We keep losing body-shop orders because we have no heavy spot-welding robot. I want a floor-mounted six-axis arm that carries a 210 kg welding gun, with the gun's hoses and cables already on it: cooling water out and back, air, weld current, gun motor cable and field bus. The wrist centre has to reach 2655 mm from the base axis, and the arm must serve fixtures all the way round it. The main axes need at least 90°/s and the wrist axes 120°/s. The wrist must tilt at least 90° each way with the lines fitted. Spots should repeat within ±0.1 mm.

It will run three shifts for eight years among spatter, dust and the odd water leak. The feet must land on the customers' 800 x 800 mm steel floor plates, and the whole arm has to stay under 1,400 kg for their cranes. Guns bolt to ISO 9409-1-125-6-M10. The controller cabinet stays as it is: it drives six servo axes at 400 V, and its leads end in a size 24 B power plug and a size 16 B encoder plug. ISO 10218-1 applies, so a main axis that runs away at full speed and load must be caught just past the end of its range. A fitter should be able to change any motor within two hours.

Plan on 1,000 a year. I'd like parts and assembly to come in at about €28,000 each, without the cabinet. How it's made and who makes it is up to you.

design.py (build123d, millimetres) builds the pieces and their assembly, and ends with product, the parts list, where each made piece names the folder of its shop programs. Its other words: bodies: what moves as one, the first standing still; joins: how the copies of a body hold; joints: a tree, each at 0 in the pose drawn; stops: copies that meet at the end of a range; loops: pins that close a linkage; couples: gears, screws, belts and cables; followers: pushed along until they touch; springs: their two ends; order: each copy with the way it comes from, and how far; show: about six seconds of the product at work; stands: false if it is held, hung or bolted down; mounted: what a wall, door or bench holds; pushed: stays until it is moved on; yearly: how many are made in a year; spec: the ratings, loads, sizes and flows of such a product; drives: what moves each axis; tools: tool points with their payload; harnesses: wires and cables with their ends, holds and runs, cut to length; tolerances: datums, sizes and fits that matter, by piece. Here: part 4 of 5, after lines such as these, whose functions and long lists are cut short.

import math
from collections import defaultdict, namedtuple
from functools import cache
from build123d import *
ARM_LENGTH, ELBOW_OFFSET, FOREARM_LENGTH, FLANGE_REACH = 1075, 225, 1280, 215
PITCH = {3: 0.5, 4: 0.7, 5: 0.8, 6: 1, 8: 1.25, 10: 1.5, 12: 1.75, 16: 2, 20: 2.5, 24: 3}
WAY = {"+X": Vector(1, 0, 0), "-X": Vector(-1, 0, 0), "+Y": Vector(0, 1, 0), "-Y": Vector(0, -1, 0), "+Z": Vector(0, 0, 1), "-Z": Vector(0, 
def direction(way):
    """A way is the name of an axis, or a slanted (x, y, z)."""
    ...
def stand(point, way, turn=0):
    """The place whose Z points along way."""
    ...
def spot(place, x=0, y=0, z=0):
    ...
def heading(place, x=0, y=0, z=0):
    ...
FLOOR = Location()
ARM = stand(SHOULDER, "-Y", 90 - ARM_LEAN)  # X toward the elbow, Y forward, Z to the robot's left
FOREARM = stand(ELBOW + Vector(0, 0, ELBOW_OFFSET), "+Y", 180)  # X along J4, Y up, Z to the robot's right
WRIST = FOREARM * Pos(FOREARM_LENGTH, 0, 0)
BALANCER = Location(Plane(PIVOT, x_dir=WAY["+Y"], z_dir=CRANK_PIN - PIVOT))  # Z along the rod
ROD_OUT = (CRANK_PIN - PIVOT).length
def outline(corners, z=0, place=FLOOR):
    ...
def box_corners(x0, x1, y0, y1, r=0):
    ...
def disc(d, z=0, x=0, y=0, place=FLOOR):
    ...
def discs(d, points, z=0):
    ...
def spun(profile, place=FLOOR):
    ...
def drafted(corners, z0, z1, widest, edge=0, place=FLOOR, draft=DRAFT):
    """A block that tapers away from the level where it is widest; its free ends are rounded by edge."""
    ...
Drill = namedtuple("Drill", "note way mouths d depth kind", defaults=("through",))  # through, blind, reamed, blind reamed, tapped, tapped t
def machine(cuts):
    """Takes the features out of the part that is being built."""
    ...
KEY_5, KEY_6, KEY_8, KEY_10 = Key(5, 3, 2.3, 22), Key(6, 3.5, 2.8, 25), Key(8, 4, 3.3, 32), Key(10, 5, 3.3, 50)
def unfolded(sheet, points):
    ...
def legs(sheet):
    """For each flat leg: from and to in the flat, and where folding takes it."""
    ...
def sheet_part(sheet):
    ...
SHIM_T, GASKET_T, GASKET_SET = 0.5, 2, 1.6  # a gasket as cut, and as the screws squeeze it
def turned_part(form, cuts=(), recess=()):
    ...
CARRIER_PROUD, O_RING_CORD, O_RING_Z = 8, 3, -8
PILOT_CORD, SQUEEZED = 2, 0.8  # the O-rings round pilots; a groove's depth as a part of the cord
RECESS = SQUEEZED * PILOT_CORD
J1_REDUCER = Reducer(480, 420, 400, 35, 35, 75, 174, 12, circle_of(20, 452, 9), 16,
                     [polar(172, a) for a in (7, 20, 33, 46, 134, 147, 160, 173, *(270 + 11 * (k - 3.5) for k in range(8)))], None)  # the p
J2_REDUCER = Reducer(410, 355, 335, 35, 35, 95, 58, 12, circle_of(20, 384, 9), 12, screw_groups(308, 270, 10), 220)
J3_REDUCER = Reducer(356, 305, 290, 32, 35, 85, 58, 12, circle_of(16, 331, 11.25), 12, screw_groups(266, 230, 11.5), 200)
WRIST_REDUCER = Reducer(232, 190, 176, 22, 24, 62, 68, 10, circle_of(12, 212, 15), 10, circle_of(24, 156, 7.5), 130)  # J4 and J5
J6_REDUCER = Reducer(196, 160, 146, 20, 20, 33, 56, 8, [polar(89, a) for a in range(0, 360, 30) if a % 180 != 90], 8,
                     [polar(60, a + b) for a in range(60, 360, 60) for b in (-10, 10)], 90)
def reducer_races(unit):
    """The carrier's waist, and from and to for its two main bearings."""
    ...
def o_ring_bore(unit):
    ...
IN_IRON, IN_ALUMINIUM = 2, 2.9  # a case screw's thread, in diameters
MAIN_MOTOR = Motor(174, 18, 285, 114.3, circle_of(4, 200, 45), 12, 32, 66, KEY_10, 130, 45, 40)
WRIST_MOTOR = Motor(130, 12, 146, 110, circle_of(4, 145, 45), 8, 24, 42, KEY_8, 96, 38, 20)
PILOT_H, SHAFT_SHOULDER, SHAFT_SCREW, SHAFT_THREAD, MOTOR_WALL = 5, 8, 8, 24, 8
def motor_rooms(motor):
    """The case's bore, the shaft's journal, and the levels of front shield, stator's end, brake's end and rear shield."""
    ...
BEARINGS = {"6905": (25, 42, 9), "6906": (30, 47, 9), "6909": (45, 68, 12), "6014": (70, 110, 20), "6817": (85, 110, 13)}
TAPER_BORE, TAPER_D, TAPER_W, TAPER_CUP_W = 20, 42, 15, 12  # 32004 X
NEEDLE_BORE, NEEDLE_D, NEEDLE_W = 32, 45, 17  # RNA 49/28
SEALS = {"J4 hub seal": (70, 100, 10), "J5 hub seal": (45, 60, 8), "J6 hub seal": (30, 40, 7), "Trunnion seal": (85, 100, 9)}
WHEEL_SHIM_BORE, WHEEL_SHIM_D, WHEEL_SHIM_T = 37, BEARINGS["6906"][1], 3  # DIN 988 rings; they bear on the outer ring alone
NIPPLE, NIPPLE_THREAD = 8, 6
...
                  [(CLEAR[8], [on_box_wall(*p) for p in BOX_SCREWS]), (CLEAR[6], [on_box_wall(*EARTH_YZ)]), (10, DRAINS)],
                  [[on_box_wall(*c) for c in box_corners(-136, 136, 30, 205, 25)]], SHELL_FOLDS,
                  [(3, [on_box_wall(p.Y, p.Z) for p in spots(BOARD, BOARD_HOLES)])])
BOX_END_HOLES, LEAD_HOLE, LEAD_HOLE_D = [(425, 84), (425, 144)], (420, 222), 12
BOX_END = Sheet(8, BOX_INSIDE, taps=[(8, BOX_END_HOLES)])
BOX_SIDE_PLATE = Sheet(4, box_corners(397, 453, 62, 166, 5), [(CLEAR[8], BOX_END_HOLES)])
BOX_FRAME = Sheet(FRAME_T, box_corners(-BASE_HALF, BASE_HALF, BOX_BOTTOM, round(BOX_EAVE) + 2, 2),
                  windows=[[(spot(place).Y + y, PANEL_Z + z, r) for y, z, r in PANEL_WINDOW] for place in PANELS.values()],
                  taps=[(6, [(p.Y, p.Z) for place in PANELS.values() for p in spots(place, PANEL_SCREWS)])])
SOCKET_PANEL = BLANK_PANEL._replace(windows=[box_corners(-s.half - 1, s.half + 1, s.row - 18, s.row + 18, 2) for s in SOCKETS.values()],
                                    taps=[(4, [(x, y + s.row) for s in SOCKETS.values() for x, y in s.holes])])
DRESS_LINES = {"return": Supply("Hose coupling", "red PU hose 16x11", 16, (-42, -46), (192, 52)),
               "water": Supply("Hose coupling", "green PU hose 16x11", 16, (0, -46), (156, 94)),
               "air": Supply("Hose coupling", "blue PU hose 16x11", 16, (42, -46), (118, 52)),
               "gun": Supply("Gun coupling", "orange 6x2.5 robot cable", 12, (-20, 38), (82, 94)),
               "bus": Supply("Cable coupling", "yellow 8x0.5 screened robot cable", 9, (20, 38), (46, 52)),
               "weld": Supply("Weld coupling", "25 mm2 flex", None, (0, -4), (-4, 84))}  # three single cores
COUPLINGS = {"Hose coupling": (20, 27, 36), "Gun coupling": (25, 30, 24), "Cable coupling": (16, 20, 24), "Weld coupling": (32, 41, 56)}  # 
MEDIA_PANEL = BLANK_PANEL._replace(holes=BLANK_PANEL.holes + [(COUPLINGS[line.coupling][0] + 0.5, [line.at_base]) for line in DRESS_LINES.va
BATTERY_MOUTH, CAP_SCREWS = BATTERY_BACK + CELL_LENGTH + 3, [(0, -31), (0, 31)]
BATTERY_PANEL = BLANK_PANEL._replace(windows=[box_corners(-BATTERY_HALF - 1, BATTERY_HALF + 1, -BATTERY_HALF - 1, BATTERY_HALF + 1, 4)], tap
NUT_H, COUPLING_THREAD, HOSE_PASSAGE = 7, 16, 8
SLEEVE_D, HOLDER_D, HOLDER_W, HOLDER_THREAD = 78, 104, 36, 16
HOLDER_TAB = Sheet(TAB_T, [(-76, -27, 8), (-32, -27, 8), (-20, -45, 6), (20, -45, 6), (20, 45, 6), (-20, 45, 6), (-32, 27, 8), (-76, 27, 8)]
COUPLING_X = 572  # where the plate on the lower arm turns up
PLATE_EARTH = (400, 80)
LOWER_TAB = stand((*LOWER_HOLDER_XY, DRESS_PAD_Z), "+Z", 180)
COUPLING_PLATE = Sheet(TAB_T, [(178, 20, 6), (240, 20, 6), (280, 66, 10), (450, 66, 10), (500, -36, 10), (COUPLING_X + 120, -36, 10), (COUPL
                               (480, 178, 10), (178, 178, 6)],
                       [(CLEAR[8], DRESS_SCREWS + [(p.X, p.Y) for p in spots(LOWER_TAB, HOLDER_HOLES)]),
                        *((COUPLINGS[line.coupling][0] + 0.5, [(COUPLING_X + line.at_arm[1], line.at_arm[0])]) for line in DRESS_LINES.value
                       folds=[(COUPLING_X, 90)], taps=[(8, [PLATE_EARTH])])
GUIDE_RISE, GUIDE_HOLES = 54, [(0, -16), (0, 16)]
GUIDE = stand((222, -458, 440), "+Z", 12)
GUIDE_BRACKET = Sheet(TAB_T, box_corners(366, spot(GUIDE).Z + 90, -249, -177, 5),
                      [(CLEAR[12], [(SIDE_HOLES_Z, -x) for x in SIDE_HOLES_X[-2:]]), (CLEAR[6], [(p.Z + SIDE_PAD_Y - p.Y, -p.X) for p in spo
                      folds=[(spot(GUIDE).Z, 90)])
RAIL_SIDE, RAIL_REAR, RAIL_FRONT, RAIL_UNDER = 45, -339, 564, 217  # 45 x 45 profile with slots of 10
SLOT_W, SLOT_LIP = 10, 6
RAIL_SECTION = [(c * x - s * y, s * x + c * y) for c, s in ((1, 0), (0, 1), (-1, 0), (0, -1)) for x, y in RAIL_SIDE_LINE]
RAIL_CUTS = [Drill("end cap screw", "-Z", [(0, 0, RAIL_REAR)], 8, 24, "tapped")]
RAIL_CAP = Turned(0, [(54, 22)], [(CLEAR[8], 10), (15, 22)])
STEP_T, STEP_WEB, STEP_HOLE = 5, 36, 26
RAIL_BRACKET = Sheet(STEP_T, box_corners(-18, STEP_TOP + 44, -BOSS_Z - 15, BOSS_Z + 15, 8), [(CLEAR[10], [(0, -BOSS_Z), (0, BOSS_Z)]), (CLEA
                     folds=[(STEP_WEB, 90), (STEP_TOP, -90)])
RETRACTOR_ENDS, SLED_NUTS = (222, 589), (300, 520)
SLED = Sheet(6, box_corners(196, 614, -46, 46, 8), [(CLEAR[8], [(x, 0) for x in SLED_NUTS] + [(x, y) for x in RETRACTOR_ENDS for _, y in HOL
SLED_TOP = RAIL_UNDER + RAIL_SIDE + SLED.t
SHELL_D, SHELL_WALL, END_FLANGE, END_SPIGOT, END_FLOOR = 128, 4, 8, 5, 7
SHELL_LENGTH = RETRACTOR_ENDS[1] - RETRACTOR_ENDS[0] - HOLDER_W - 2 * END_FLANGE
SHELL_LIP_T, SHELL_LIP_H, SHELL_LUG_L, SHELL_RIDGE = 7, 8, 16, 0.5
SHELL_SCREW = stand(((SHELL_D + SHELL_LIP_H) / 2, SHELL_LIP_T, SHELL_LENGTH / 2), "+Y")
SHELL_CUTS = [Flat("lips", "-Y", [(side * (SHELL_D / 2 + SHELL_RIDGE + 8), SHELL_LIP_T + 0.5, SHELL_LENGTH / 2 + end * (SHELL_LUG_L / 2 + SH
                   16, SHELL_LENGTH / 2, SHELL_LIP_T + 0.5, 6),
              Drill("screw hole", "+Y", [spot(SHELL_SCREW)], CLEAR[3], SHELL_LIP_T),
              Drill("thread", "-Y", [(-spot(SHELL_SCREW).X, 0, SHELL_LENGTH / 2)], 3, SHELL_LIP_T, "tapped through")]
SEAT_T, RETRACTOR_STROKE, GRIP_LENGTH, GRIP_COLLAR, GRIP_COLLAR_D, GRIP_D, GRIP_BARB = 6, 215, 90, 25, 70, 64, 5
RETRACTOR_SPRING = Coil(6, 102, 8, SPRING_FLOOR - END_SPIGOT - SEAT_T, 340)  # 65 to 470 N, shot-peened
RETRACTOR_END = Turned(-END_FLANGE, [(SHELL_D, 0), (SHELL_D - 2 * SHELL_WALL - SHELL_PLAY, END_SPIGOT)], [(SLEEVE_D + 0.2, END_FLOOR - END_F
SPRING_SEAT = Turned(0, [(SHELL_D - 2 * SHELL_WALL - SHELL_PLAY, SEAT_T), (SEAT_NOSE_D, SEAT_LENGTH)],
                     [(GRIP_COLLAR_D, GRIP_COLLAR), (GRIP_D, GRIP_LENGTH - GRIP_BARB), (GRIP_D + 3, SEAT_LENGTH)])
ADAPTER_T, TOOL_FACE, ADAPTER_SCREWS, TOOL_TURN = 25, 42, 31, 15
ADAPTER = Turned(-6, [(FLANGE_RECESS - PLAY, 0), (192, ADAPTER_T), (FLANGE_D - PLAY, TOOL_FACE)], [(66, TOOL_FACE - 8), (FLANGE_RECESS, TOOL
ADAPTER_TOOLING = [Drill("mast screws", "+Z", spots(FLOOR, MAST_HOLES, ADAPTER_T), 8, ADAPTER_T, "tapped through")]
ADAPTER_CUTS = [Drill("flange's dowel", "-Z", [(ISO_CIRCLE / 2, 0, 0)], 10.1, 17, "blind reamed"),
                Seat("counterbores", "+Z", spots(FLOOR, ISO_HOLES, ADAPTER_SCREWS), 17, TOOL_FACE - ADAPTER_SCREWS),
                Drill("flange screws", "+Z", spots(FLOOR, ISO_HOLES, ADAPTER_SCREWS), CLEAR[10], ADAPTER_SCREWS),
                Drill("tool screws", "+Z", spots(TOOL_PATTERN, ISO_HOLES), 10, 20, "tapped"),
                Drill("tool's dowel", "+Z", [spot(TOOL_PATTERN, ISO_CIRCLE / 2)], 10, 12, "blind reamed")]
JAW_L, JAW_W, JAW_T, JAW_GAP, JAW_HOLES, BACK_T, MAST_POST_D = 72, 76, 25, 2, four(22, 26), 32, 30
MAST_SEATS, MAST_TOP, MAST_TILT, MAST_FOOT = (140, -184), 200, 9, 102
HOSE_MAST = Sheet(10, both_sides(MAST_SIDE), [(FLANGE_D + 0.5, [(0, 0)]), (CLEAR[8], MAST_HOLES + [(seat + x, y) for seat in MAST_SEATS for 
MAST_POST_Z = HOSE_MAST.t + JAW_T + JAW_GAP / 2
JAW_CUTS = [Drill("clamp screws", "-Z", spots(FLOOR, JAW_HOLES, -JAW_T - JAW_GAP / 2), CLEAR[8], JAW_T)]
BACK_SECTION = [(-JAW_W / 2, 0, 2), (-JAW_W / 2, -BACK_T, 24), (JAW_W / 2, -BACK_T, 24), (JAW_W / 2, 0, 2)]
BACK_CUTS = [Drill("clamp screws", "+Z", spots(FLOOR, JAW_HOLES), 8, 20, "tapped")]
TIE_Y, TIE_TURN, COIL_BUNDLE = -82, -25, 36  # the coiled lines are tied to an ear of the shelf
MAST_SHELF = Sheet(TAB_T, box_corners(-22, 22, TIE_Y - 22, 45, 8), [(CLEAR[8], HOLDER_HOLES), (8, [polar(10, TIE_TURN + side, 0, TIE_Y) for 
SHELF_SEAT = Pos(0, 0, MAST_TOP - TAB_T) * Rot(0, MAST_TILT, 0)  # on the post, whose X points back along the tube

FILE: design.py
def make_tube_guide():
    along = stand((0, 0, GUIDE_RISE), "+X")
    with BuildPart() as part:
        add(spun([(0, -20), (98, -20, 4), (102, 0, 40), (98, 20, 4), (0, 20)], along))
        extrude(outline(box_corners(-14, 14, -26, 26, 6)), 26)
        add(spun([(0, -21), (SLEEVE_D + 10, -21), (SLEEVE_D, 0, 40), (SLEEVE_D + 10, 21), (0, 21)], along), mode=Mode.SUBTRACT)
        extrude(discs(6, GUIDE_HOLES), 14, mode=Mode.SUBTRACT)
    return part.part


TOOL_PLUG = Pos(-1200, 0, 1540) * Rot(0, 30, 0)  # it hangs on the coiled ends of the lines until a gun is fitted
PLUG_INLETS = [(x, y) for x in (-26, 0, 26) for y in (-15, 15)]


def make_tool_plug():
    with BuildPart() as part:
        add(drafted(box_corners(-52, 52, -38, 38, 10), -96, 0, -96, 6, draft=4))
        extrude(outline(box_corners(-56, 56, -42, 42, 10), -96), -22)
        extrude([disc(12, -50, x, -84, stand((0, 0, 0), "-Y")) for x in (-26, 26)], 100)  # locking pegs
        extrude(outline(box_corners(-48, 48, -34, 34, 6), -104), -14, mode=Mode.SUBTRACT)
    return part.part


T_NUT_TOP = 4.5


def make_slot_nut():
    """Its shoulders bear on z = 0."""
    with BuildPart() as part:
        side = [(4.8, T_NUT_TOP), (4.8, 0), (9.5, 0), (9.5, -2.5), (6, -6)]
        extrude(outline([(-y, z) for y, z in side] + side[::-1], -10, Location(Plane.YZ)), 20, dir=WAY["+X"])
        extrude(disc(8, -6), 12, mode=Mode.SUBTRACT)
    return part.part


def make_holder_tab():
    return sheet_part(HOLDER_TAB)


def make_coupling_plate():
    return sheet_part(COUPLING_PLATE)


def make_guide_bracket():
    return sheet_part(GUIDE_BRACKET)


def make_rail():
    with BuildPart() as part:
        extrude(outline(RAIL_SECTION, RAIL_REAR), RAIL_FRONT - RAIL_REAR)
        machine(RAIL_CUTS)
    return part.part


def make_rail_cap():
    return turned_part(RAIL_CAP)


def make_rail_bracket():
    return sheet_part(RAIL_BRACKET)


def make_retractor_plate():
    return sheet_part(SLED)


def shell_section():
    with BuildSketch() as section:
        Circle(SHELL_D / 2)
        Rectangle(SHELL_D + 2 * SHELL_LIP_H, 2 * SHELL_LIP_T)
        Circle(SHELL_D / 2 - SHELL_WALL, mode=Mode.SUBTRACT)
        split(bisect_by=Plane.ZX)
    return section.sketch.face()


def make_retractor_shell():
    with BuildPart() as part:
        extrude(shell_section(), SHELL_LENGTH, dir=WAY["+Z"])
        machine(SHELL_CUTS)
    return part.part


def make_retractor_end():
    return turned_part(RETRACTOR_END)


def make_spring_seat():
    return turned_part(SPRING_SEAT)


def make_retractor_spring():
    return coil_part(RETRACTOR_SPRING)


def make_flange_adapter():
    return turned_part(ADAPTER, ADAPTER_TOOLING + ADAPTER_CUTS)


def make_hose_mast():
    return sheet_part(HOSE_MAST)


def jaw_section():
    """About the post's axis."""
    return (outline(box_corners(-JAW_W / 2, JAW_W / 2, -JAW_T - JAW_GAP / 2, -JAW_GAP / 2, 4)) - disc(MAST_POST_D)).face()


def block_part(section, cuts):
    """A length of an extrusion, along X."""
    with BuildPart() as part:
        extrude(section.moved(Location(Plane.YZ)), JAW_L / 2, both=True)
        machine(cuts)
    return part.part


def make_mast_jaw():
    return block_part(jaw_section(), JAW_CUTS)


def make_mast_block():
    return block_part(outline(BACK_SECTION), BACK_CUTS)


def make_mast_post():
    with BuildPart() as part:
        extrude(disc(MAST_POST_D, MAST_FOOT), MAST_TOP - MAST_FOOT)
        split(bisect_by=Plane(SHELF_SEAT), keep=Keep.BOTTOM)
    return part.part


def make_mast_shelf():
    return sheet_part(MAST_SHELF)


# ================================================================ the list of pieces
YELLOW, GREY, BLACK, ZINC, STEEL = "#f5c400 paint", "#45484b paint", "blackened steel", "zinc steel", "steel"
GEAR_STEEL, SHEET_STEEL = "case-hardening steel 16MnCr5", "mild steel S235"
MADE = [("ductile iron", GREY, ["Base"]),
        ("ductile iron", YELLOW, ["Turret", "Lower arm", "Wrist body", "Wrist fork", "Balancer barrel", "Balancer cap", "Stop post"]),
        ("aluminium A356", YELLOW, ["Forearm"]),
        ("aluminium A356", YELLOW, ["Gear cover", "J5 cover"]),
        ("aluminium 6061-T6", YELLOW, ["Motor plate"]),
        (GEAR_STEEL, STEEL, ["Centre gear", "J1 pinion", "J4 pinion", "J5 pinion", "J6 pinion", "J4 wheel", "J5 wheel", "J6 wheel", "J5 mitre pinion", "J5 mitre wheel",
                             "J6 mitre", "Cross shaft", "Cross gear"]),
        ("alloy steel 42CrMo4", STEEL, ["J4 shaft", "J5 shaft", "J6 shaft"]),
        ("alloy steel 42CrMo4", "chrome", ["Balancer rod"]),
        ("alloy steel 42CrMo4", BLACK, ["Pivot pin", "Crank pin", "Lever pin", "Stop striker", "End washer", "Cross washer"]),
        ("steel C45", BLACK, ["Cable pipe", "Centring ring", "Spring disc", "Rod eye", "Neck cartridge", "Wrist trunnion", "Cross cartridge", "Mitre cartridge",
                              "Cross spacer", "Mitre spacer", "Tool flange", "Flange adapter"]),
        ("steel DC01", STEEL, ["Neck shim", "Cross shim", "Cartridge shim", "Mitre shim"]),
        ("structural steel S355", GREY, ["Stop lever"]),
        ("rubber NBR", "black rubber", ["Panel gasket", "Hatch gasket"]),
        ("phosphor bronze", "bronze", ["Guide bush"]),
        ("spring steel", BLACK, [*SPRING_STEPS, "Retractor spring"]),
        (SHEET_STEEL, YELLOW, ["Barrel lid", "Clamp plate", "Cable guard", "Stop buffer"]),
        (SHEET_STEEL, GREY, ["Box shell", "Box end", "Box side plate", "Box partition", "Box frame", "Blank panel", "Socket panel", "Media panel", "Battery panel", "Hatch cover"]),
        ("structural steel S355", ZINC, ["Holder tab", "Coupling plate", "Guide bracket", "Rail bracket", "Retractor plate", "Hose mast", "Mast post", "Mast shelf"]),
        ("aluminium 6063-T6", "aluminium", ["Rail", "Mast jaw", "Mast block"]),
        ("aluminium 6061-T6", "black paint", ["Retractor shell", "Rail cap"]),
        ("acetal (POM)", "black plastic", ["Retractor end", "Spring seat", "Pipe liner"]),
        ("FR4", "green plastic", ["Encoder board"])]
pieces = {name: {"folder": name.lower().replace(" ", "_"), "material": material, "finish": finish} for material, finish, names in MADE for name in names}


def thread(male, d, start, end, pitch=None):
    return {"male": male, "d": d, "pitch": pitch or PITCH[d], "from": list(start), "to": list(end)}


def tapped(size, points, z0, z1):
    return [thread(False, size, (x, y, z0), (x, y, z1)) for x, y in points]


def sheet_taps(sheet):
    """The tapped holes of a sheet piece, where folding leaves them: size, mouth, far end."""
    return [(size, spot(place, x, y, sheet.t), spot(place, x, y)) for size, points in sheet.taps for x, y in unfolded(sheet, points) for x0, x1, place in legs(sheet) if x0 < x < x1]

for name, cuts in {"Base": BASE_CUTS, "Turret": TURRET_CUTS, "Lower arm": ARM_TOOLING + ARM_CUTS, "Stop post": buffer_threads(SHOULDER_STOP), "Forearm": FOREARM_TOOLING + FOREARM_CUTS,
                   "Wrist body": BODY_CUTS + BODY_HOLES, "Wrist fork": FORK_TOOLING + FORK_CUTS + FORK_HOLES, "Balancer barrel": BARREL_TOOLING + BARREL_CUTS,
                   "Balancer cap": CAP_CUTS + CAP_HOLES, "Rod eye": ROD_EYE_CUTS, "Pivot pin": PIVOT_PIN_CUTS, "Crank pin": CRANK_PIN_CUTS, "Lever pin": LEVER_PIN_CUTS, "Rail": RAIL_CUTS,
                   "Motor plate": MOTOR_PLATE_TOOLING, "Cross shaft": CROSS_SHAFT_CUTS, "J5 cover": J5_COVER_CUTS, "Tool flange": TOOL_FLANGE_CUTS,
                   "Flange adapter": ADAPTER_TOOLING + ADAPTER_CUTS, "Retractor shell": SHELL_CUTS, "Gear cover": GEAR_COVER_CUTS, "Mast block": BACK_CUTS}.items():
    pieces[name]["threads"] = [thread(False, c.d, Vector(p), Vector(p) - direction(c.way) * c.depth) for c in cuts if isinstance(c, Drill) and "tapped" in c.kind for p in c.mouths]
for name, sheet in {"Box shell": BOX_SHELL, "Box end": BOX_END, "Box frame": BOX_FRAME, "Socket panel": SOCKET_PANEL, "Battery panel": BATTERY_PANEL,
                    "Media panel": MEDIA_PANEL, "Clamp plate": CLAMP_PLATE, "Coupling plate": COUPLING_PLATE}.items():
    pieces[name]["threads"] = [thread(False, *hole) for hole in sheet_taps(sheet)]
ROD_THREADS = [(ROD.start, DISC_FACE + DISC_HUB - 12), (ROD.outside[2][1], ROD.outside[1][1] + 6)]  # from the tip
pieces["Balancer rod"]["threads"] = [thread(True, ROD_THREAD, (0, 0, a), (0, 0, b)) for a, b in ROD_THREADS]


def buy(name, what, finish, material, grams=None, threads=None):
    pieces[name] = {key: value for key, value in dict(bought=what, finish=finish, material=material, grams=grams, threads=threads).items() if value}


REDUCERS = {"J1": (J1_REDUCER, "hollow cycloidal reducer, 4400 N m, ratio 45", (24000, 58000, 4500)),
            "J2": (J2_REDUCER, "cycloidal reducer, 7000 N m, ratio 210", (24000, 64000, 4500)),
            "J3": (J3_REDUCER, "cycloidal reducer, 4900 N m, ratio 205", (14000, 37000, 3000)),
            "Wrist": (WRIST_REDUCER, "cycloidal reducer, 1400 N m, ratio 61", (4600, 7400, 700)),
            "J6": (J6_REDUCER, "cycloidal reducer, 750 N m, ratio 41", (2300, 3700, 300))}
for name, (unit, what, (case, carrier, bearing)) in REDUCERS.items():
    buy(f"{name} reducer case", what, BLACK, "steel", case)
    buy(f"{name} reducer carrier", what, BLACK, "steel", carrier, tapped(unit.out_size, unit.out_holes, unit.height, unit.height - 2 * unit.out_size))
    buy(f"{name} main bearing", what, STEEL, "steel", bearing)
    pieces[f"{name} O-ring"] = {"bought": f"ORING {o_ring_bore(unit):g}x{O_RING_CORD}", "material": "rubber NBR"}
    if unit.face_seal:
        pieces[f"{name} face O-ring"] = {"bought": f"ORING {unit.face_seal}x{O_RING_CORD}", "material": "rubber NBR"}
for d in (round(MAIN_MOTOR.pilot), WRIST_MOTOR.pilot):
    pieces[f"Pilot O-ring {d}"] = {"bought": f"ORING {d}x{PILOT_CORD}", "material": "rubber NBR"}
buy("J1 sun", REDUCERS["J1"][1], STEEL, "steel", 8000, tapped(8, SUN_HOLES, GEAR_Z - BASE_TOP, GEAR_Z - BASE_TOP - 16))
for name, unit, grams in (("J2 input gear", "J2", 2200), ("J3 input gear", "J3", 2000), ("J4 sun", "Wrist", 1400), ("J5 input", "Wrist", 1200), ("J5 thrust bearing", "Wrist", 80),
                          ("J6 input", "J6", 550)):
    buy(name, REDUCERS[unit][1], STEEL, "steel", grams)
MOTORS = {"Main": (MAIN_MOTOR, "AC servo motor 5.5 kW, 40 N m, 4000 rpm, with shaft seal, 90 V brake and absolute encoder", (5500, 12000, 7500, 2800, 350, 200, 200)),
          "Wrist": (WRIST_MOTOR, "AC servo motor 2.5 kW, 12 N m, 4000 rpm, with shaft seal, 90 V brake and absolute encoder", (2200, 3600, 2500, 1100, 350, 100, 120))}
for name, (motor, what, grams) in MOTORS.items():
    for (part, finish, material), weight in zip((("case", "black paint", "aluminium"), ("stator", "copper", "steel"), ("rotor", STEEL, "steel"), ("brake", ZINC, "steel"),
                                                 ("encoder", "aluminium", "aluminium"), ("cap", "#d81e28 plastic", "PA6"), ("bearing", STEEL, "steel")), grams):
        buy(f"{name} motor {part}", what, finish, material, weight)
    pieces[f"{name} motor rotor"]["threads"] = tapped(SHAFT_SCREW, [(0, 0)], motor.shaft_end, motor.shaft_end - SHAFT_THREAD)
for number, sizes in BEARINGS.items():
    for ring in ("inner", "outer"):
        buy(f"Bearing {number} {ring}", "open ball bearing {} C3, {} x {} x {}".format(number, *sizes), STEEL, "steel")
for ring in ("cup", "cone"):
    buy(f"Taper {ring}", f"{ring} of tapered roller bearing 32004 X, {TAPER_BORE} x {TAPER_D} x {TAPER_W}", STEEL, "steel")
buy("Needle bearing", f"needle roller bearing RNA 49/28, {NEEDLE_BORE} x {NEEDLE_D} x {NEEDLE_W}", STEEL, "steel", 75)
buy("Wheel shim", f"pack of shim rings DIN 988, {WHEEL_SHIM_BORE} x {WHEEL_SHIM_D}, about {WHEEL_SHIM_T} thick, picked in steps of 0.05", STEEL, "steel")
for name, sizes in SEALS.items():
    buy(name, "radial shaft seal DIN 3760, {} x {} x {}".format(*sizes), "black rubber", "rubber NBR")
for key in (KEY_5, KEY_6):
    buy(f"Key {key.width}x{key.length}", f"parallel key DIN 6885 A {key.width} x {key.width} x {key.length}", STEEL, "steel")
for bore in (ARM_BUNDLE, TRUNK_BUNDLE, DRESS_BUNDLE):
    buy(f"Cable clamp {bore}", f"two-piece cable clamp DIN 3015-1, group 5, {bore} mm", "grey plastic", "PP")
for name, what, finish, material in (("Hose coupling", "bulkhead hose coupling, with a 16 or 12 mm fitting on each side", "brass", "brass"),
                                     ("Gun coupling", "M23 power bulkhead feed-through, 5 + PE, 630 V 28 A, with a socket each side", "nickel", "zinc"),
                                     ("Cable coupling", "M12 bulkhead feed-through, 8-pin, screened, with a socket each side", "nickel", "zinc"),
                                     ("Weld coupling", "bulkhead weld-current connector with a keyed, hooded plug each side, 2 + PE, 135 A", "black plastic", "PA6")):
    size = COUPLINGS[name][0]
    buy(name, what, finish, material, threads=[thread(True, size, (0, 0, 0), (0, 0, -COUPLING_THREAD), 1.5)])
    buy(f"Bulkhead nut M{size}", f"lock nut M{size} x 1.5", "nickel", "brass", threads=[thread(False, size, (0, 0, 0), (0, 0, NUT_H), 1.5)])
buy("Pipe seal", f"radial shaft seal DIN 3760, {PIPE_D} x {SEAL_D} x {SEAL_W}", "black rubber", "rubber NBR")
buy("J4 seal", f"radial shaft seal DIN 3760, {WRIST_REDUCER.bore} x {J4_SEAL_D} x {J4_SEAL_W}", "black rubber", "rubber NBR")
buy("Steady bush", f"split PTFE-bronze guide ring {SHAFTS[6].d} x {SHAFTS[5].bore} x {STEADY_LENGTH}", "bronze", "PTFE")
pieces["Steady bush"]["flexible"] = True
buy("Grease nipple", "grease nipple DIN 71412 M8 x 1.25", ZINC, "steel", threads=[thread(True, NIPPLE, (0, 0, 0), (0, 0, -NIPPLE_THREAD))])
buy("Grease plug", f"ISO4026 M{NIPPLE}x{NIPPLE}", BLACK, None)
buy("Lifting eye", "lifting eye bolt DIN 580 M20", ZINC, "steel", threads=[thread(True, 20, (0, 0, 0), (0, 0, -EYE_THREAD))])
buy("Pivot bush", f"solid bronze bush with grease grooves and a lip seal, {PIN_JOURNAL} x {PIVOT_BUSH_D} x {PIVOT_BUSH_W}", "bronze", "bronze")
buy("Rod nut", "prevailing-torque nut ISO 7042 M24, class 10", ZINC, "steel", threads=tapped(ROD_THREAD, [(0, 0)], 0, ROD_NUT_H))
buy("Rod lock", f"ISO4026 M{ROD_LOCK}x{ROD_LOCK_LENGTH}", BLACK, None)
buy("Rod wiper", f"press-in rod wiper seal {ROD_D} x {WIPER_D} x {WIPER_W}", "black rubber", "rubber NBR")
buy("Grommet", "push-in cable bush 50 x 42", "black rubber", "rubber NBR")
buy("Lead grommet", f"cable grommet {LEAD_HOLE_D} x 5", "black rubber", "rubber NBR")
buy("Dowel", "ISO2338 10x30", None, None)
buy("Post dowel", "hardened dowel pin ISO 8734 A, 16 m6 x 40", STEEL, "bearing steel 100Cr6")
buy("Board spacer", f"spacer sleeve 3.2 x 6 x {BOARD_LIFT}", "nickel", "brass")  # earths the screens
buy("Panel socket", "heavy-duty bulkhead socket, size 24 B: three modules of 4 x 40 A, three of 8 x 16 A, frame earth and screen bar", "grey paint", "aluminium", 380)
buy("Encoder socket", "heavy-duty bulkhead socket, size 16 B, 40 x 10 A, with screen bar", "grey paint", "aluminium", 260)
buy("Battery case", "panel battery holder for four D cells", "black plastic", "ABS", 150, tapped(4, CAP_SCREWS, BATTERY_MOUTH, BATTERY_MOUTH - 12))
buy("Battery cap", "panel battery holder for four D cells", "black plastic", "ABS", 35)
buy("Cell", "alkaline cell LR20, 1.5 V", ZINC, "steel", 140)
buy("Tube holder", "hinged conduit holder clamp with steel thread inserts, size 48", "black plastic", "PA6", threads=tapped(8, HOLDER_HOLES, 0, HOLDER_THREAD))
buy("Red trumpet", "conduit trumpet sleeve, size 48, red", "#e23a2e plastic", "PA6")
buy("Sliding sleeve", "conduit sliding sleeve, size 48, red", "#e23a2e plastic", "PA6")
buy("Retractor sleeve", "conduit sliding sleeve, size 48, black", "black plastic", "PA6")
buy("Upper trumpet", "conduit trumpet sleeve, size 42, red", "#e23a2e plastic", "PA6")
buy("Wrist trumpet", "long conduit trumpet sleeve, size 42, red", "#e23a2e plastic", "PA6")
buy("Outlet sleeve", "conduit sliding sleeve with a ball socket, size 42, black", "black plastic", "PA6")
buy("Grip ring", "two-piece conduit retaining ring, size 42", "black plastic", "PA6")
buy("Protector ring", "linking conduit protector ring of polyurethane, size 42", "grey plastic", "TPU")
buy("End ring", "conduit protector end ring of polyurethane, size 42", "grey plastic", "TPU")
buy("Tube guide", "conduit guide clamp with steel thread inserts, size 48", "grey plastic", "PA6", threads=tapped(6, GUIDE_HOLES, 0, 14))
buy("Tool plug", "heavy-duty hood with modules for weld current, signals, water and air", "black plastic", "aluminium", 900)
buy("Slot nut", "T-slot nut M8 for slots of 10", ZINC, "steel", threads=tapped(8, [(0, 0)], T_NUT_TOP, -6))

# ================================================================ assembly: every copy with its place, its body and its step
places, bodies, joins, order = defaultdict(list), defaultdict(list), [], []


def add_copy(piece, place, body):
    places[piece].append(place)
    bodies[body].append(f"{piece}-{len(places[piece])}")
    return bodies[body][-1]


def bring(steps, copies, way, travel):
    steps.append({"put": copies, "from": list(way), "travel": travel} if any("put" in step for step in steps) else {"put": copies})


def fit(steps, piece, place, body, way=1, travel=150, press=(), **others):
    """One copy, brought from its own +Z or -Z or along a vector, and joined to the copies named."""
    name = add_copy(piece, place, body)
    bring(steps, [name], heading(place, z=way) if isinstance(way, int) else way, travel)
    joins.extend([name, other, kind] for kind, copies in dict(others, press=press).items() for other in copies)
    return name


def fit_group(steps, name, own_steps, way, travel):
    steps.append({"group": name, "steps": own_steps})
    bring(steps, [f"@{name}"], way, travel)


def screw(steps, size, length, place, points, body, travel=0):
    """Screws whose heads bear on the place's XY plane. All are class 12.9 and go in with thread locker, which also seals holes that run into a grease room."""
    piece = f"Screw M{size}x{length}"
    pieces[piece] = {"bought": f"ISO4762 M{size}x{length}", "finish": BLACK}
    bring(steps, [add_copy(piece, place * Pos(x, y, 0), body) for x, y in points], heading(place, z=1), travel or length + 5)


def up(z):
    return Pos(0, 0, z)


def under(z):
    """Turned over about X, at this height."""
    return Pos(0, 0, z) * Rot(180, 0, 0)


def fit_bearing(steps, number, place, shaft_body, housing_body, way, shaft, travel=130):
    """The inner ring is pressed onto the shaft; the outer one slides in its seat."""
    inner, outer = add_copy(f"Bearing {number} inner", place, shaft_body), add_copy(f"Bearing {number} outer", place, housing_body)
    bring(steps, [inner, outer], heading(place, z=way), travel)
    joins.append([inner, shaft, "press"])


def fit_seal(steps, name, floor, body, seat):
    """Pressed in from the grease's side, down to the floor of its seat."""
    fit(steps, name, floor * up(-SEALS[name][2]), body, -1, press=[seat])


def fit_reducer(steps, name, place, case_body, carrier_body, input_piece=None, input_body=None):
    """A reducer as it comes, with its O-rings."""
    unit = REDUCERS[name][0]
    _, rear, front = reducer_races(unit)
    parts = [add_copy(f"{name} reducer case", place, case_body), add_copy(f"{name} reducer carrier", place, carrier_body),
             *(add_copy(f"{name} main bearing", place * up(z), case_body) for z in (rear[0], front[0]))]
    bring(steps, parts + ([add_copy(input_piece, place, input_body)] if input_piece else []), heading(place, z=1), 150)
    fit(steps, f"{name} O-ring", place * up(O_RING_Z), case_body, -1, 80)
    if unit.face_seal:
        fit(steps, f"{name} face O-ring", place * up(unit.height - SQUEEZED * O_RING_CORD / 2), carrier_body, 1, 40)


def mount_reducer(steps, axis, name, place, case_body, *rest, thread=IN_IRON):
    unit, own = REDUCERS[name][0], []
    fit_reducer(own, name, place, case_body, *rest)
    fit_group(steps, f"{axis} reducer", own, heading(place, z=1), 420)
    screw(steps, unit.size, 5 * ((unit.flange_t + round(thread * unit.size) - 3) // 5), place * up(unit.flange_t), unit.holes, case_body)


def close_ways(steps, body, inlets=(), outlets=(), sunk=1):
    """A nipple in each inlet of a grease room, and a plug in every other hole."""
    for place in inlets:
        fit(steps, "Grease nipple", place, body, 1, 40)
    for place in outlets:
        fit(steps, "Grease plug", place * up(-sunk), body, 1, 40)


motors = {}  # for each axis: its kind, place, case and rotor


def mount_motor(steps, axis, name, place, body, gear, form=None, turn=0):
    """A motor with a pinion of this form or with its reducer's input gear; its shaft is turned by turn."""
    motor, own, rotor_body = MOTORS[name][0], [], f"{axis} rotor"
    front, _, brake, _ = motor_rooms(motor)[2]
    shaft = place * Rot(0, 0, turn)
    parts = [add_copy(f"{name} motor rotor", shaft, rotor_body), *(add_copy(f"{name} motor {part}", place, body) for part in ("case", "stator", "brake", "encoder", "cap")),
             *(add_copy(f"{name} motor bearing", place * up(z), body) for z in (front, brake - 10))]
    motors[axis] = (motor, place, parts[1], parts[0])
    bring(own, parts, None, 0)
    if form:
        end = form.inside[0][1]
        fit(own, gear, shaft, rotor_body, press=parts[:1])
        fit(own, "End washer", shaft * up(end), rotor_body)
        seat = end + END_WASHER_T
    else:
        fit(own, gear, shaft * up(MOTOR_SETBACK), rotor_body, press=parts[:1])
        seat = MOTOR_SETBACK + DRAW_BOLT_SEAT
    screw(own, SHAFT_SCREW, 5 * round((seat - motor.shaft_end + 17) / 5), shaft * up(seat), [(0, 0)], rotor_body, 120)
    fit(own, f"Pilot O-ring {motor.pilot:.0f}", place * up(RECESS / 2), body)
    fit_group(steps, f"{axis} motor", own, heading(place, z=-1), 200)
    screw(steps, motor.size, 5 * ((motor.flange_t + 18) // 5), place * under(-motor.flange_t), motor.holes, body)


# ---------------------------------------------------------------- base and connector box
steps = []
fit(steps, "Base", FLOOR, "base")
clamps = {}  # for each hold of the harnesses: its copy, and the place whose X is the bundle's axis
GUARD_TURN = {"shoulder": -90, "forearm": -90}


def mount_clamp(steps, hold, bore, place, body, length=70):
    clamps[hold] = (fit(steps, f"Cable clamp {bore}", place, body, 1, 100), place * up(CLAMP_RISE))
    top = place * up(2 * CLAMP_RISE)
    if hold in GUARD_TURN:
        fit(steps, "Cable guard", top * Rot(0, 0, GUARD_TURN[hold]), body, 1, 60)
        top = top * up(CABLE_GUARD.t)
    screw(steps, 6, length, top, CLAMP_HOLES, body)


def earth_stud(steps, length, place, body):
    """A screw for one ring lug, whose wire leaves along the place's X. Gives the harness's end."""
    screw(steps, 8, length, place * up(LUG_T), [(0, 0)], body)
    return {"on": steps[-1]["put"][0], "by": "ring M8", "at": list(spot(place)), "out": list(heading(place, x=1)), "row": list(heading(place, z=1))}


for hold, bore in (("base", TRUNK_BUNDLE), ("dress base", DRESS_BUNDLE)):
    mount_clamp(steps, hold, bore, BASE_CLAMPS[bore], "base")
earths = {name: earth_stud(steps, 16, place, "base") for name, place in BASE_EARTHS.items()}
bring(steps, [add_copy("Lifting eye", Pos(x, y, BASE_PLATE - 1), "base") for x, y in LIFTING_EYES], WAY["+Z"], 60)
fit(steps, "Grease nipple", BASE_NIPPLE, "base")
LEVER = LEVER_PIVOT * Rot(0, 0, LEVER_SWING - 90) * up(-LEVER_T / 2)
fit(steps, "Stop lever", LEVER, "stop lever", heading(LEVER, x=1), 250)
fit(steps, "Lever pin", stand((0, STOP_BLOCK_FACE - LEVER_PIN_L, spot(LEVER_PIVOT).Z), "+Y"), "base", press=["Base-1"])
fit_group(order, "base", steps, None, 0)
steps = []
fit(steps, "Box shell", stand((BOX_REAR, 0, BOX_BOTTOM), "+Z", 180), "base")
for y in WET_BAY:
    fit(steps, "Box partition", SIDE_VIEW * up(-y - BOX_T / 2), "base", -1, 400, weld=["Box shell-1"])
for z, way in ((BASE_HALF - BOX_END.t, 1), (-BASE_HALF, -1)):
    fit(steps, "Box end", SIDE_VIEW * up(z), "base", way, weld=["Box shell-1"])  # MAG fillet welds
fit(steps, "Box frame", stand((BOX_REAR, 0, 0), "+X"), "base", weld=["Box shell-1", "Box end-1", "Box end-2", "Box partition-1", "Box partition-2"])
for k, y in enumerate(WET_BAY, 1):
    fit(steps, "Lead grommet", stand((LEAD_HOLE[0], y - BOX_T / 2, LEAD_HOLE[1]), "+Y"), "base", 1, 30, snap=[f"Box partition-{k}"])
for z, way, face in ((BASE_HALF, 1, up), (-BASE_HALF - BOX_SIDE_PLATE.t, -1, under)):
    fit(steps, "Box side plate", SIDE_VIEW * up(z), "base", way)
    screw(steps, 8, 12, SIDE_VIEW * face(way * (BASE_HALF + BOX_SIDE_PLATE.t)), [(x, way * y) for x, y in BOX_END_HOLES], "base")
fit_group(order, "connector box", steps, WAY["+X"], 150)
screw(order, 8, 20, stand((BASE_REAR + BOX_T, 0, 0), "+X"), BOX_SCREWS, "base")
EARTH = stand((BASE_REAR + BOX_T, *EARTH_YZ), "+X")  # free of paint
screw(order, 6, 16, EARTH * up(LUG_T), [(0, 0)], "base")
earth_screw = order[-1]["put"][0]
bring(order, [add_copy("Board spacer", BOARD * Pos(x, y, -BOARD_LIFT), "base") for x, y in BOARD_HOLES], WAY["+X"], 150)
fit(order, "Encoder board", BOARD, "base")
screw(order, 3, 14, BOARD * up(BOARD_T), BOARD_HOLES, "base")

# ---------------------------------------------------------------- J1
steps = []
fit(steps, "Cable pipe", up(WELL_FLOOR), "base")
for end in (up(PIPE_TOP), under(PIPE.start)):
    fit(steps, "Pipe liner", up(WELL_FLOOR) * end, "base", press=["Cable pipe-1"], snap=["Cable pipe-1"])
fit(steps, f"Pilot O-ring {PIPE_D}", up(WELL_FLOOR - RECESS / 2), "base", -1, 40)
fit_group(order, "cable pipe", steps, WAY["+Z"], 150)
screw(order, 5, 12, up(WELL_FLOOR + PIPE_FLANGE_T), PIPE_HOLES, "base")
mount_reducer(order, "J1", "J1", J1_PLACE, "base", "turret", "J1 sun", "centre gear")
fit(order, "Centre gear", up(GEAR_Z), "centre gear")
screw(order, 8, 25, up(GEAR_Z + 12), SUN_HOLES, "centre gear")
steps = []
fit(steps, "Turret", FLOOR, "turret")
fit(steps, "Pipe seal", up(GEAR_ROOF), "turret", -1, press=["Turret-1"])
fit(steps, "Stop striker", STRIKER_PLACE, "turret", -1)
screw(steps, 16, 40, STRIKER_PLACE * under(STRIKER_HEADS), STRIKER_SCREWS, "turret", 100)
close_ways(steps, "turret", TURRET_WAYS[1:], TURRET_WAYS[:1])
fit_group(order, "turret", steps, WAY["+Z"], 200)
screw(order, 16, 60, up(TABLE_TOP - 1), J1_REDUCER.out_holes, "turret")

for hold, bore in (("spine", TRUNK_BUNDLE), ("dress spine", DRESS_BUNDLE)):
    mount_clamp(order, hold, bore, SPINE_CLAMPS[bore], "turret")
steps = []
fit(steps, "Clamp plate", SIDE_VIEW * up(-SIDE_PAD_Y), "turret")
mount_clamp(steps, "table", ARM_BUNDLE, TABLE_CLAMP, "turret", 65)
fit_group(order, "clamp plate", steps, WAY["-Y"], 150)
screw(order, 8, 20, SIDE_VIEW * up(TAB_T - SIDE_PAD_Y), CLAMP_PLATE_SCREWS, "turret")
mount_motor(order, "J1", "Main", J1_MOTOR * Rot(0, 0, 180), "turret", "J1 pinion", J1_PINION, 180 / J1_TEETH.count)

# ---------------------------------------------------------------- J2
mount_reducer(order, "J2", "J2", J2_PLACE, "turret", "lower arm")
mount_motor(order, "J2", "Main", J2_MOTOR, "turret", "J2 input gear")


def mount_buffers(steps, stop, place, body):
    for seat in buffer_seats(stop):
        fit(steps, "Stop buffer", place * seat, body, 1, 40)
        screw(steps, 8, 16, place * seat * up(BUFFER_FOOT), [(0, 0)], body, BUFFER_H + 20)


steps = []
fit(steps, "Lower arm", ARM, "lower arm")
POST = ARM * SHOULDER_POST
for x, y in POST_DOWELS:
    fit(steps, "Post dowel", POST * Pos(x, y, -20), "lower arm", press=["Lower arm-1"])
fit(steps, "Stop post", POST, "lower arm")
screw(steps, 16, 50, POST * up(POST_FOOT), POST_SCREWS, "lower arm")
mount_buffers(steps, SHOULDER_STOP, POST, "lower arm")
close_ways(steps, "lower arm", outlets=[ARM * place for place in HUB_PLUGS])
order.append({"group": "lower arm", "steps": steps})
order.append({"put": ["@lower arm"], "path": [[0, -12, 0], [-60, 0, 900]]})
screw(order, 12, 50, J2_PLACE * up(J2_REDUCER.height + HUB_FLOOR), J2_REDUCER.out_holes, "lower arm")

# ---------------------------------------------------------------- J3, and the wrist drives in the forearm
ALONG = FOREARM * stand((0, 0, 0), "+X")  # Z along J4; X up
SHAFT_TURN = {4: 0, 5: 90, 6: -90}  # where each shaft's keys point
SHAFT_PLACE = {axis: ALONG * Rot(0, 0, turn) for axis, turn in SHAFT_TURN.items()}
steps = []
fit(steps, "Forearm", FOREARM, "forearm")
mount_buffers(steps, ELBOW_STOP, FOREARM, "forearm")
mount_reducer(steps, "J3", "J3", FOREARM * J3_PLACE, "forearm", "lower arm", thread=IN_ALUMINIUM)
close_ways(steps, "forearm", [FOREARM * place for place in (ELBOW_WAYS[0], NOSE_WAY, GEAR_WAYS[0])], [FOREARM * place for place in (*ELBOW_WAYS[1:], GEAR_WAYS[1])])
fit_seal(steps, "J4 hub seal", ALONG * up(BULKHEAD_SEAL), "forearm", "Forearm-1")
fit(steps, "J4 seal", FOREARM * J4_PLACE * under(NOSE_WELL - NOSE), "forearm", -1, press=["Forearm-1"])
fit_group(order, "forearm", steps, WAY["+Y"], 300)
screw(order, 12, 50, FOREARM * J3_PLACE * up(J3_REDUCER.height + HUB_FLOOR), J3_REDUCER.out_holes, "lower arm")
mount_motor(order, "J3", "Main", FOREARM * J3_MOTOR, "forearm", "J3 input gear")


def fit_key(steps, key, shaft, place, d, z, body):
    # keys (P9), dowels (m6) and shaft seals are tight by their tolerance, and drawn at nominal size
    fit(steps, f"Key {key.width}x{key.length}", place * stand((d / 2 - key.sunk, 0, z), "+X"), body, 1, 30, press=[shaft])


for axis, number, z, housing_body in ((4, "6014", -56, "forearm"), (5, "6909", -92, "J4 shaft"), (6, "6906", -114, "J5 shaft")):
    steps, shaft, body = [], SHAFTS[axis], f"J{axis} shaft"
    tube = fit(steps, body, SHAFT_PLACE[axis], body)
    fit_key(steps, shaft.key, tube, SHAFT_PLACE[axis], shaft.d, shaft.start + KEY_INSET, body)
    wheel = fit(steps, f"J{axis} wheel", SHAFT_PLACE[axis], body, -1, press=[tube])
    fit_bearing(steps, number, ALONG * up(z), body, housing_body, 1, wheel, 1500)
    if axis == 6:
        fit(steps, "Steady bush", ALONG * up(STEADY_X), body, 1, 750, snap=[tube])
    else:
        fit_seal(steps, f"J{axis + 1} hub seal", ALONG * up(WHEELS[axis].inside[1][1]), body, wheel)
    fit_group(order, body, steps, heading(ALONG, z=-1), 1500)
    if axis == 4:
        fit_key(steps, shaft.key, tube, SHAFT_PLACE[axis], shaft.d, shaft.end - KEY_INSET, body)
        fit(steps, "J4 sun", FOREARM * J4_PLACE, body, press=[tube])
PLATE = ALONG * up(MOTOR_FACE)
fit_bearing(order, "6906", ALONG * up(WHEELS[6].start), "J6 shaft", "forearm", -1, "J6 wheel-1")
for y, z in PLATE_DOWELS:
    fit(order, "Dowel", PLATE * Pos(y, z, 1), "forearm", -1, press=["Forearm-1"])
steps = []
fit(steps, "Motor plate", PLATE, "forearm")
fit(steps, "Wheel shim", PLATE * up(MOTOR_PLATE_T - REAR_SEAT), "forearm")
fit_group(order, "motor plate", steps, heading(PLATE, z=-1), 150)  # on flange sealant
screw(order, 8, 35, PLATE * under(0), [(y, -z) for y, z in PLATE_SCREWS], "forearm")
fit(order, "Grommet", PLATE * Pos(*CABLE_HOLE_YZ, 0), "forearm", -1, press=["Motor plate-1"])
for axis, angle in MOTOR_ANGLE.items():
    in_mesh = angle + 180 + (180 + (angle - SHAFT_TURN[axis]) * WHEEL_COUNT[axis]) / PINION_COUNT
    mount_motor(order, f"J{axis}", "Wrist", PLATE * Pos(*MOTOR_YZ[axis], 0) * Rot(0, 0, MOTOR_TURN[axis]), "forearm", f"J{axis} pinion", PINIONS[axis], in_mesh - MOTOR_TURN[axis])

# ---------------------------------------------------------------- J4, and the wrist, which is built on a bench
mount_reducer(order, "J4", "Wrist", FOREARM * J4_PLACE, "forearm", "wrist", thread=IN_ALUMINIUM)
NECK, CROSS = WRIST * stand((0, 0, 0), "+X"), WRIST * Pos(CROSS_X, 0, 0)
FIRST_CROSS, LAST_MITRE = WRIST * Rot(0, 0, 90), NECK * under(CROSS_X)


def fit_cross_shaft(steps, place, body, cartridge, housing_body):
    """Into its cartridge, on two tapered roller bearings set back to back."""
    upper, lower, own = place * up(UPPER_CUP), place * under(LOWER_CUP), []
    for seat in (upper, lower):
        fit(steps, "Taper cup", seat, housing_body, press=[cartridge])
    shaft = fit(own, "Cross shaft", place, body)
    fit(own, "Taper cone", upper, body, -1, press=[shaft])
    fit(own, "Cross spacer", place, body, -1)
    fit_group(steps, body, own, heading(place, z=1), 150)
    fit(steps, "Taper cone", lower, body)


def fit_cross_gear(steps, place, body, gear_body):
    """Its screw clamps the cones and their spacer."""
    fit(steps, "Cross gear", place, gear_body, -1)
    fit(steps, "Cross washer", place * under(CROSS_WASHER_SEAT), body)
    screw(steps, 5, 16, place * under(CROSS_WASHER_SEAT - CROSS_WASHER_T), [(0, 0)], body)


def fit_j6_mitre(steps, place, body, seat, housing_body):
    """The needle bearing shuts the ball bearing in; the mitre is pressed home with the inner ring backed from behind."""
    fit_bearing(steps, "6905", place * up(J6_BALLS), body, housing_body, 1, f"J6 mitre-{len(places['J6 mitre']) + 1}")
    fit(steps, "Mitre spacer", place, housing_body)
    fit(steps, "Needle bearing", place * up(J6_NEEDLES), housing_body, press=[seat])
    fit(steps, "J6 mitre", place, body)


wrist = []
fit(wrist, "Wrist body", WRIST, "wrist")
close_ways(wrist, "wrist", outlets=[WRIST * place for place in BODY_WAYS])
steps = []
fit(steps, "Wrist fork", WRIST, "fork")
fit(steps, "Trunnion seal", WRIST * up(TRUNNION_SEAL), "fork", -1, press=["Wrist fork-1"])
close_ways(steps, "fork", [WRIST * FORK_WAYS[2], WRIST * MITRE_WAYS["-Y"]], [WRIST * place for place in (*FORK_WAYS[:2], FORK_WAYS[3], MITRE_WAYS["+Y"])], 2)
fit_group(wrist, "fork", steps, heading(WRIST, x=1), 300)
steps = []
pinion = fit(steps, "J5 mitre pinion", NECK * Rot(0, 0, SHAFT_TURN[5]), "J5 mitre")
fit_j6_mitre(steps, NECK * Rot(0, 0, SHAFT_TURN[6]), "J6 mitre", pinion, "J5 mitre")
fit_bearing(steps, "6909", NECK * up(J5_BEARINGS[1]), "J5 mitre", "wrist", -1, pinion)
fit(steps, "Neck cartridge", NECK, "wrist", -1)
fit_bearing(steps, "6909", NECK * up(J5_BEARINGS[0]), "J5 mitre", "wrist", -1, pinion)
fit(steps, "Neck shim", NECK * up(NECK_SEAT - SHIM_T), "wrist", 1, 260)
fit_group(wrist, "neck cartridge", steps, heading(NECK, z=-1), 300)
screw(wrist, 6, 16, NECK * under(NECK_CARTRIDGE.start), NECK_HOLES, "wrist")
steps = []
trunnion = fit(steps, "Wrist trunnion", WRIST, "wrist")
fit_bearing(steps, "6817", WRIST * up(TRUNNION_BEARING), "wrist", "fork", 1, trunnion)
fit_cross_shaft(steps, FIRST_CROSS, "first cross shaft", trunnion, "wrist")
fit(steps, "Cross shim", WRIST * up(DRUM_END - SHIM_T), "wrist")
fit_group(wrist, "trunnion", steps, heading(WRIST, z=-1), 150)
screw(wrist, 5, 35, WRIST * under(TRUNNION_SCREWS), TRUNNION_HOLES, "wrist", 70)
steps, J5_SEAT = [], WRIST * J5_PLACE
fit_reducer(steps, "Wrist", J5_SEAT, "fork", "wrist", "J5 input", "J5 input")
steps[0]["put"].append(add_copy("J5 thrust bearing", J5_SEAT, "fork"))
fit(steps, "J5 mitre wheel", WRIST * under(0), "J5 input", press=["J5 input-1"])
fit_group(wrist, "J5 reducer", steps, heading(WRIST, z=1), 200)
for point in J5_CARRIER_SCREWS:
    screw(wrist, 10, 35, WRIST * under(BODY_DISC), [point], "wrist")
fit(wrist, "J5 cover", J5_SEAT * under(0), "fork")
screw(wrist, 10, 60, J5_SEAT * under(-COVER_RIM), WRIST_REDUCER.holes, "fork")
fit(wrist, "Grease nipple", J5_SEAT * under(-COVER_TOP), "fork")
steps = []
fit_cross_shaft(steps, CROSS, "second cross shaft", fit(steps, "Cross cartridge", CROSS, "fork"), "fork")
fit(steps, "Cartridge shim", CROSS * up(CROSS_SEAT - SHIM_T), "fork")
fit_group(wrist, "cross cartridge", steps, heading(WRIST, z=-1), 150)
screw(wrist, 4, 12, CROSS * under(CROSS_CARTRIDGE.start), CROSS_HOLES, "fork")
fit_cross_gear(wrist, FIRST_CROSS, "first cross shaft", "first cross gear")
fit_cross_gear(wrist, CROSS, "second cross shaft", "second cross shaft")
GEAR_COVER_SEAT = WRIST * under(GEAR_ARM_OUT)
fit(wrist, "Gear cover", GEAR_COVER_SEAT, "fork")  # on flange sealant
screw(wrist, 5, 12, GEAR_COVER_SEAT * up(GEAR_COVER_RIM), GEAR_COVER_SCREWS, "fork")
close_ways(wrist, "fork", outlets=[GEAR_COVER_SEAT * Pos(x, y, GEAR_COVER_H) for x, y in COVER_WAYS], sunk=0)
steps, J6_SEAT = [], WRIST * J6_PLACE
fit_j6_mitre(steps, LAST_MITRE, "last mitre", fit(steps, "Mitre cartridge", NECK * up(CROSS_X), "fork"), "fork")
fit(wrist, "Mitre shim", NECK * up(MITRE_SEAT), "fork")
fit_group(wrist, "mitre cartridge", steps, heading(NECK, z=1), 150)
screw(wrist, 4, 12, NECK * up(CROSS_X + MITRE_CARTRIDGE.outside[0][1]), MITRE_HOLES, "fork", 60)
mount_reducer(wrist, "J6", "J6", J6_SEAT, "fork", "flange", "J6 input", "J6 input")
fit(wrist, "Tool flange", NECK * up(FLANGE_BACK), "flange")
screw(wrist, 8, 20, NECK * up(FLANGE_REACH - 9), J6_REDUCER.out_holes, "flange")
fit_group(order, "wrist", wrist, heading(NECK, z=1), 350)
for point in J4_CARRIER_SCREWS:
    screw(order, 10, 45, NECK * up(BODY_FLANGE), [point], "wrist")

# ---------------------------------------------------------------- balancer, closed in a press
steps = []
fit(steps, "Balancer cap", BALANCER, "balancer")
fit(steps, "Guide bush", BALANCER * up(CAP_FRONT), "balancer")
screw(steps, 6, 20, BALANCER * up(CAP_FRONT + 8), BUSH_HOLES, "balancer")
for spring, step in SPRING_STEPS.items():
    fit(steps, spring, BALANCER * up(DISC_FACE + step), "balancer", -1, 300)
fit(steps, "Balancer rod", BALANCER, "balancer rod", -1, 600)
fit(steps, "Rod wiper", BALANCER * under(CAP_FRONT + 8), "balancer", -1, 300, press=["Guide bush-1"])
EYE = BALANCER * up(ROD_OUT) * Rot(0, 90, 0)
fit(steps, "Rod eye", EYE, "balancer rod", heading(BALANCER, z=1))
fit(steps, "Rod lock", EYE * Pos(ROD_LOCK_X, 0, ROD_TIP_D / 2 + ROD_LOCK_LENGTH), "balancer rod")
fit(steps, "Spring disc", BALANCER * up(DISC_FACE), "balancer rod", -1)
fit(steps, "Rod nut", BALANCER * under(DISC_FACE + DISC_NUT_SEAT), "balancer rod")
for side in (up(EYE_W / 2), under(-EYE_W / 2)):
    fit(steps, "Pivot bush", EYE * side, "balancer rod", press=["Rod eye-1"])
fit(steps, "Centring ring", BALANCER * up(BARREL_MOUTH), "balancer", -1, 250)
fit(steps, "Balancer barrel", BALANCER, "balancer", -1, 300)
screw(steps, 12, 130, BALANCER * up(CAP_FRONT), TIE_HOLES, "balancer")
for way in ("+X", "-X"):
    fit(steps, "Pivot bush", BALANCER * stand(WAY[way] * TRUNNION_HALF, way), "balancer", press=["Balancer barrel-1"])
fit(steps, "Barrel lid", BALANCER * under(BARREL_REAR), "balancer")
screw(steps, 8, 16, BALANCER * under(BARREL_REAR - BARREL_LID.t), LID_HOLES, "balancer")
close_ways(steps, "balancer", [BALANCER * CAP_NIPPLE])
# It is pinned on with the lower arm 8 degrees forward, while long screws in the lid's holes hold the spring disc; the order has it in the drawn pose
order.append({"group": "balancer", "steps": steps})
order.append({"put": ["@balancer"], "from": list(heading(BALANCER, z=-1)), "travel": 900})
for place in PIVOT_PINS.values():
    fit(order, "Pivot pin", place, "turret")
    screw(order, 8, 25, place * up(PIN_FLANGE_T), PIN_HOLES, "turret")
    close_ways(order, "turret", [place * up(PIN_FLANGE_T)])
fit(order, "Crank pin", ARM * CRANK_FACE, "lower arm")
screw(order, 8, 25, ARM * CRANK_FACE * up(PIN_FLANGE_T), PIN_HOLES, "lower arm")
close_ways(order, "lower arm", [ARM * CRANK_FACE * up(PIN_FLANGE_T)])

# ---------------------------------------------------------------- cable clamps and dress pack
for hold, place, body in (("shoulder", ARM * ARM_CLAMPS[0], "lower arm"), ("elbow", ARM * ARM_CLAMPS[1], "lower arm"), ("forearm", FOREARM * FOREARM_CLAMP, "forearm")):
    mount_clamp(order, hold, ARM_BUNDLE, place, body)


def fit_holder(steps, hold, place, body, trumpet="Red trumpet", way=None):
    """A tube holder with its trumpet, standing on the place."""
    own, axis = [], place * stand((0, 0, HOLDER_RISE), "+X")
    holder = fit(own, "Tube holder", place, body)
    clamps[hold] = (fit(own, trumpet, axis, body, clamp=[holder]), place * up(HOLDER_RISE))
    fit_group(steps, f"{hold} holder", own, way or heading(place, z=1), 150)


def fit_coupling(steps, line, place, t, body):
    name = fit(steps, line.coupling, place, body, 1, 80)
    fit(steps, f"Bulkhead nut M{COUPLINGS[line.coupling][0]}", place * under(-t), body, 1, 80)
    return name, place, COUPLINGS[line.coupling][2]


for hold, place, body, trumpet in (("rear", REAR_TAB, "turret", "Red trumpet"), ("side", SIDE_TAB, "turret", "Sliding sleeve"), ("upper", ARM * UPPER_TAB, "lower arm", "Upper trumpet")):
    steps = []
    fit(steps, "Holder tab", place, body)
    fit_holder(steps, hold, place * up(TAB_T), body, trumpet)
    screw(steps, 8, 20, place * under(0), HOLDER_HOLES, body)
    fit_group(order, f"{hold} tab", steps, heading(place, z=1), 150)
    screw(order, 8, 20, place * up(TAB_T), TAB_HOLES, body)
steps = []
fit(steps, "Coupling plate", ARM * up(DRESS_PAD_Z), "lower arm")
fit_holder(steps, "lower", ARM * LOWER_TAB * up(TAB_T), "lower arm")
screw(steps, 8, 20, ARM * LOWER_TAB * under(0), HOLDER_HOLES, "lower arm")
arm_couplings = {name: fit_coupling(steps, line, ARM * stand((COUPLING_X, line.at_arm[0], DRESS_PAD_Z + line.at_arm[1]), "+X"), TAB_T, "lower arm") for name, line in DRESS_LINES.items()}
fit_group(order, "coupling plate", steps, WAY["-Y"], 150)
screw(order, 8, 20, ARM * up(DRESS_PAD_Z + TAB_T), DRESS_SCREWS, "lower arm")
earths["arm"] = earth_stud(order, 10, ARM * stand((*PLATE_EARTH, DRESS_PAD_Z + TAB_T), "+Z", -90), "lower arm")
steps, GUIDE_SEAT = [], stand((0, SIDE_PAD_Y, 0), "-Y", 90)
fit(steps, "Guide bracket", GUIDE_SEAT, "turret")
clamps["guide"] = (fit(steps, "Tube guide", GUIDE, "turret"), GUIDE * up(GUIDE_RISE))
screw(steps, 6, 16, GUIDE * under(-TAB_T), GUIDE_HOLES, "turret")
fit_group(order, "tube guide", steps, WAY["-Y"], 150)
screw(order, 12, 20, GUIDE_SEAT * up(TAB_T), GUIDE_BRACKET.holes[0][1], "turret")


def on_top(x, y, turn=0):
    return FOREARM * stand((x, y, 0), "+Y", turn)


retractor, SHELL = [], FOREARM * stand((RETRACTOR_ENDS[0] + HOLDER_W / 2 + END_FLANGE, SLED_TOP + HOLDER_RISE, 0), "+X")
SHELL_HALVES = [SHELL * Rot(0, 0, turn) for turn in (0, 180)]
for half in SHELL_HALVES:
    fit(retractor, "Retractor shell", half, "forearm", heading(half, y=1))
for half in SHELL_HALVES:
    screw(retractor, 3, 14, half * SHELL_SCREW, [(0, 0)], "forearm")
fit(retractor, "Retractor end", SHELL, "forearm", -1)
steps, GRIP_RING = [], SHELL * up(END_SPIGOT + GRIP_LENGTH / 2)
fit(steps, "Spring seat", SHELL * up(END_SPIGOT), "spring seat")
clamps["seat"] = (fit(steps, "Grip ring", GRIP_RING, "spring seat", -1, snap=["Spring seat-1"]), GRIP_RING * Rot(0, -90, 0))  # the seat's shoulder carries the pull
fit_group(retractor, "spring seat", steps, heading(SHELL, z=1), 350)
fit(retractor, "Retractor spring", SHELL * up(END_SPIGOT + SEAT_T), "forearm", 1, 350)
fit(retractor, "Retractor end", SHELL * under(SHELL_LENGTH), "forearm", -1)
for hold, x, turn, sleeve in (("inlet", RETRACTOR_ENDS[0], 180, "Retractor sleeve"), ("outlet", RETRACTOR_ENDS[1], 0, "Outlet sleeve")):
    fit_holder(retractor, hold, on_top(x, SLED_TOP, turn), "forearm", sleeve, heading(on_top(x, 0, turn), x=1))
steps, RAIL = [], FOREARM * stand((0, RAIL_UNDER + RAIL_SIDE / 2, 0), "+X")
RAIL_FEET = [on_top(x, RAIL_BOSS_Y, turn) for x, turn in zip(RAIL_BOSS_X, (0, 180))]
RAIL_SCREW = Pos(STEP_WEB + STEP_HOLE, 0, 0) * under(RAIL_UNDER - STEP_T - RAIL_BOSS_Y)
fit(steps, "Rail", RAIL, "forearm")
for place in [on_top(x, RAIL_UNDER + RAIL_SIDE - SLOT_LIP) for x in SLED_NUTS] + [foot * RAIL_SCREW * up(-STEP_T - SLOT_LIP) for foot in RAIL_FEET[::-1]]:
    fit(steps, "Slot nut", place, "forearm", heading(RAIL, z=1), 700)
fit(steps, "Rail cap", RAIL * under(RAIL_REAR), "forearm")
screw(steps, 8, 30, RAIL * under(RAIL_REAR - 10), [(0, 0)], "forearm")
fit(steps, "Retractor plate", on_top(0, SLED_TOP - SLED.t), "forearm")
screw(steps, 8, 16, on_top(0, SLED_TOP), [(x, 0) for x in SLED_NUTS], "forearm")
fit_group(steps, "retractor", retractor, WAY["+Z"], 150)
for x in RETRACTOR_ENDS:
    screw(steps, 8, 20, on_top(x, SLED_TOP) * under(-SLED.t), HOLDER_HOLES, "forearm")
for foot in RAIL_FEET:
    fit(steps, "Rail bracket", foot, "forearm", -1)
    screw(steps, 8, 16, foot * RAIL_SCREW, [(0, 0)], "forearm")
fit_group(order, "rail", steps, WAY["+Z"], 150)
for foot in RAIL_FEET:
    screw(order, 10, 20, foot * up(STEP_T), RAIL_BRACKET.holes[0][1], "forearm")

MAST = NECK * up(FLANGE_REACH + ADAPTER_T)
MAST_POST = on_top(FOREARM_LENGTH + FLANGE_REACH + ADAPTER_T + MAST_POST_Z, 0, 180)
COIL_TIE = MAST_POST * SHELF_SEAT * Pos(0, TIE_Y, TAB_T + COIL_BUNDLE / 2) * Rot(0, 0, TIE_TURN)
fit(order, "Dowel", NECK * Pos(ISO_CIRCLE / 2, 0, FLANGE_BACK + 2), "flange", press=["Tool flange-1"])
fit(order, "Flange adapter", NECK * up(FLANGE_REACH), "flange")
screw(order, 10, 45, NECK * up(FLANGE_REACH + ADAPTER_SCREWS), ISO_HOLES, "flange")
steps = []
fit(steps, "Hose mast", MAST, "flange")
post, (UPPER_LUG, LOWER_LUG) = [], (MAST * Pos(x, 0, 0) for x in MAST_SEATS)
fit(post, "Mast shelf", MAST_POST * SHELF_SEAT, "flange", weld=[fit(post, "Mast post", MAST_POST, "flange")])
fit_holder(post, "mast", MAST_POST * SHELF_SEAT * up(TAB_T), "flange", "Wrist trumpet")
screw(post, 8, 20, MAST_POST * SHELF_SEAT * under(0), HOLDER_HOLES, "flange")
fit(steps, "Mast block", LOWER_LUG, "flange", -1)
screw(steps, 8, 25, LOWER_LUG * up(HOSE_MAST.t), JAW_HOLES, "flange")
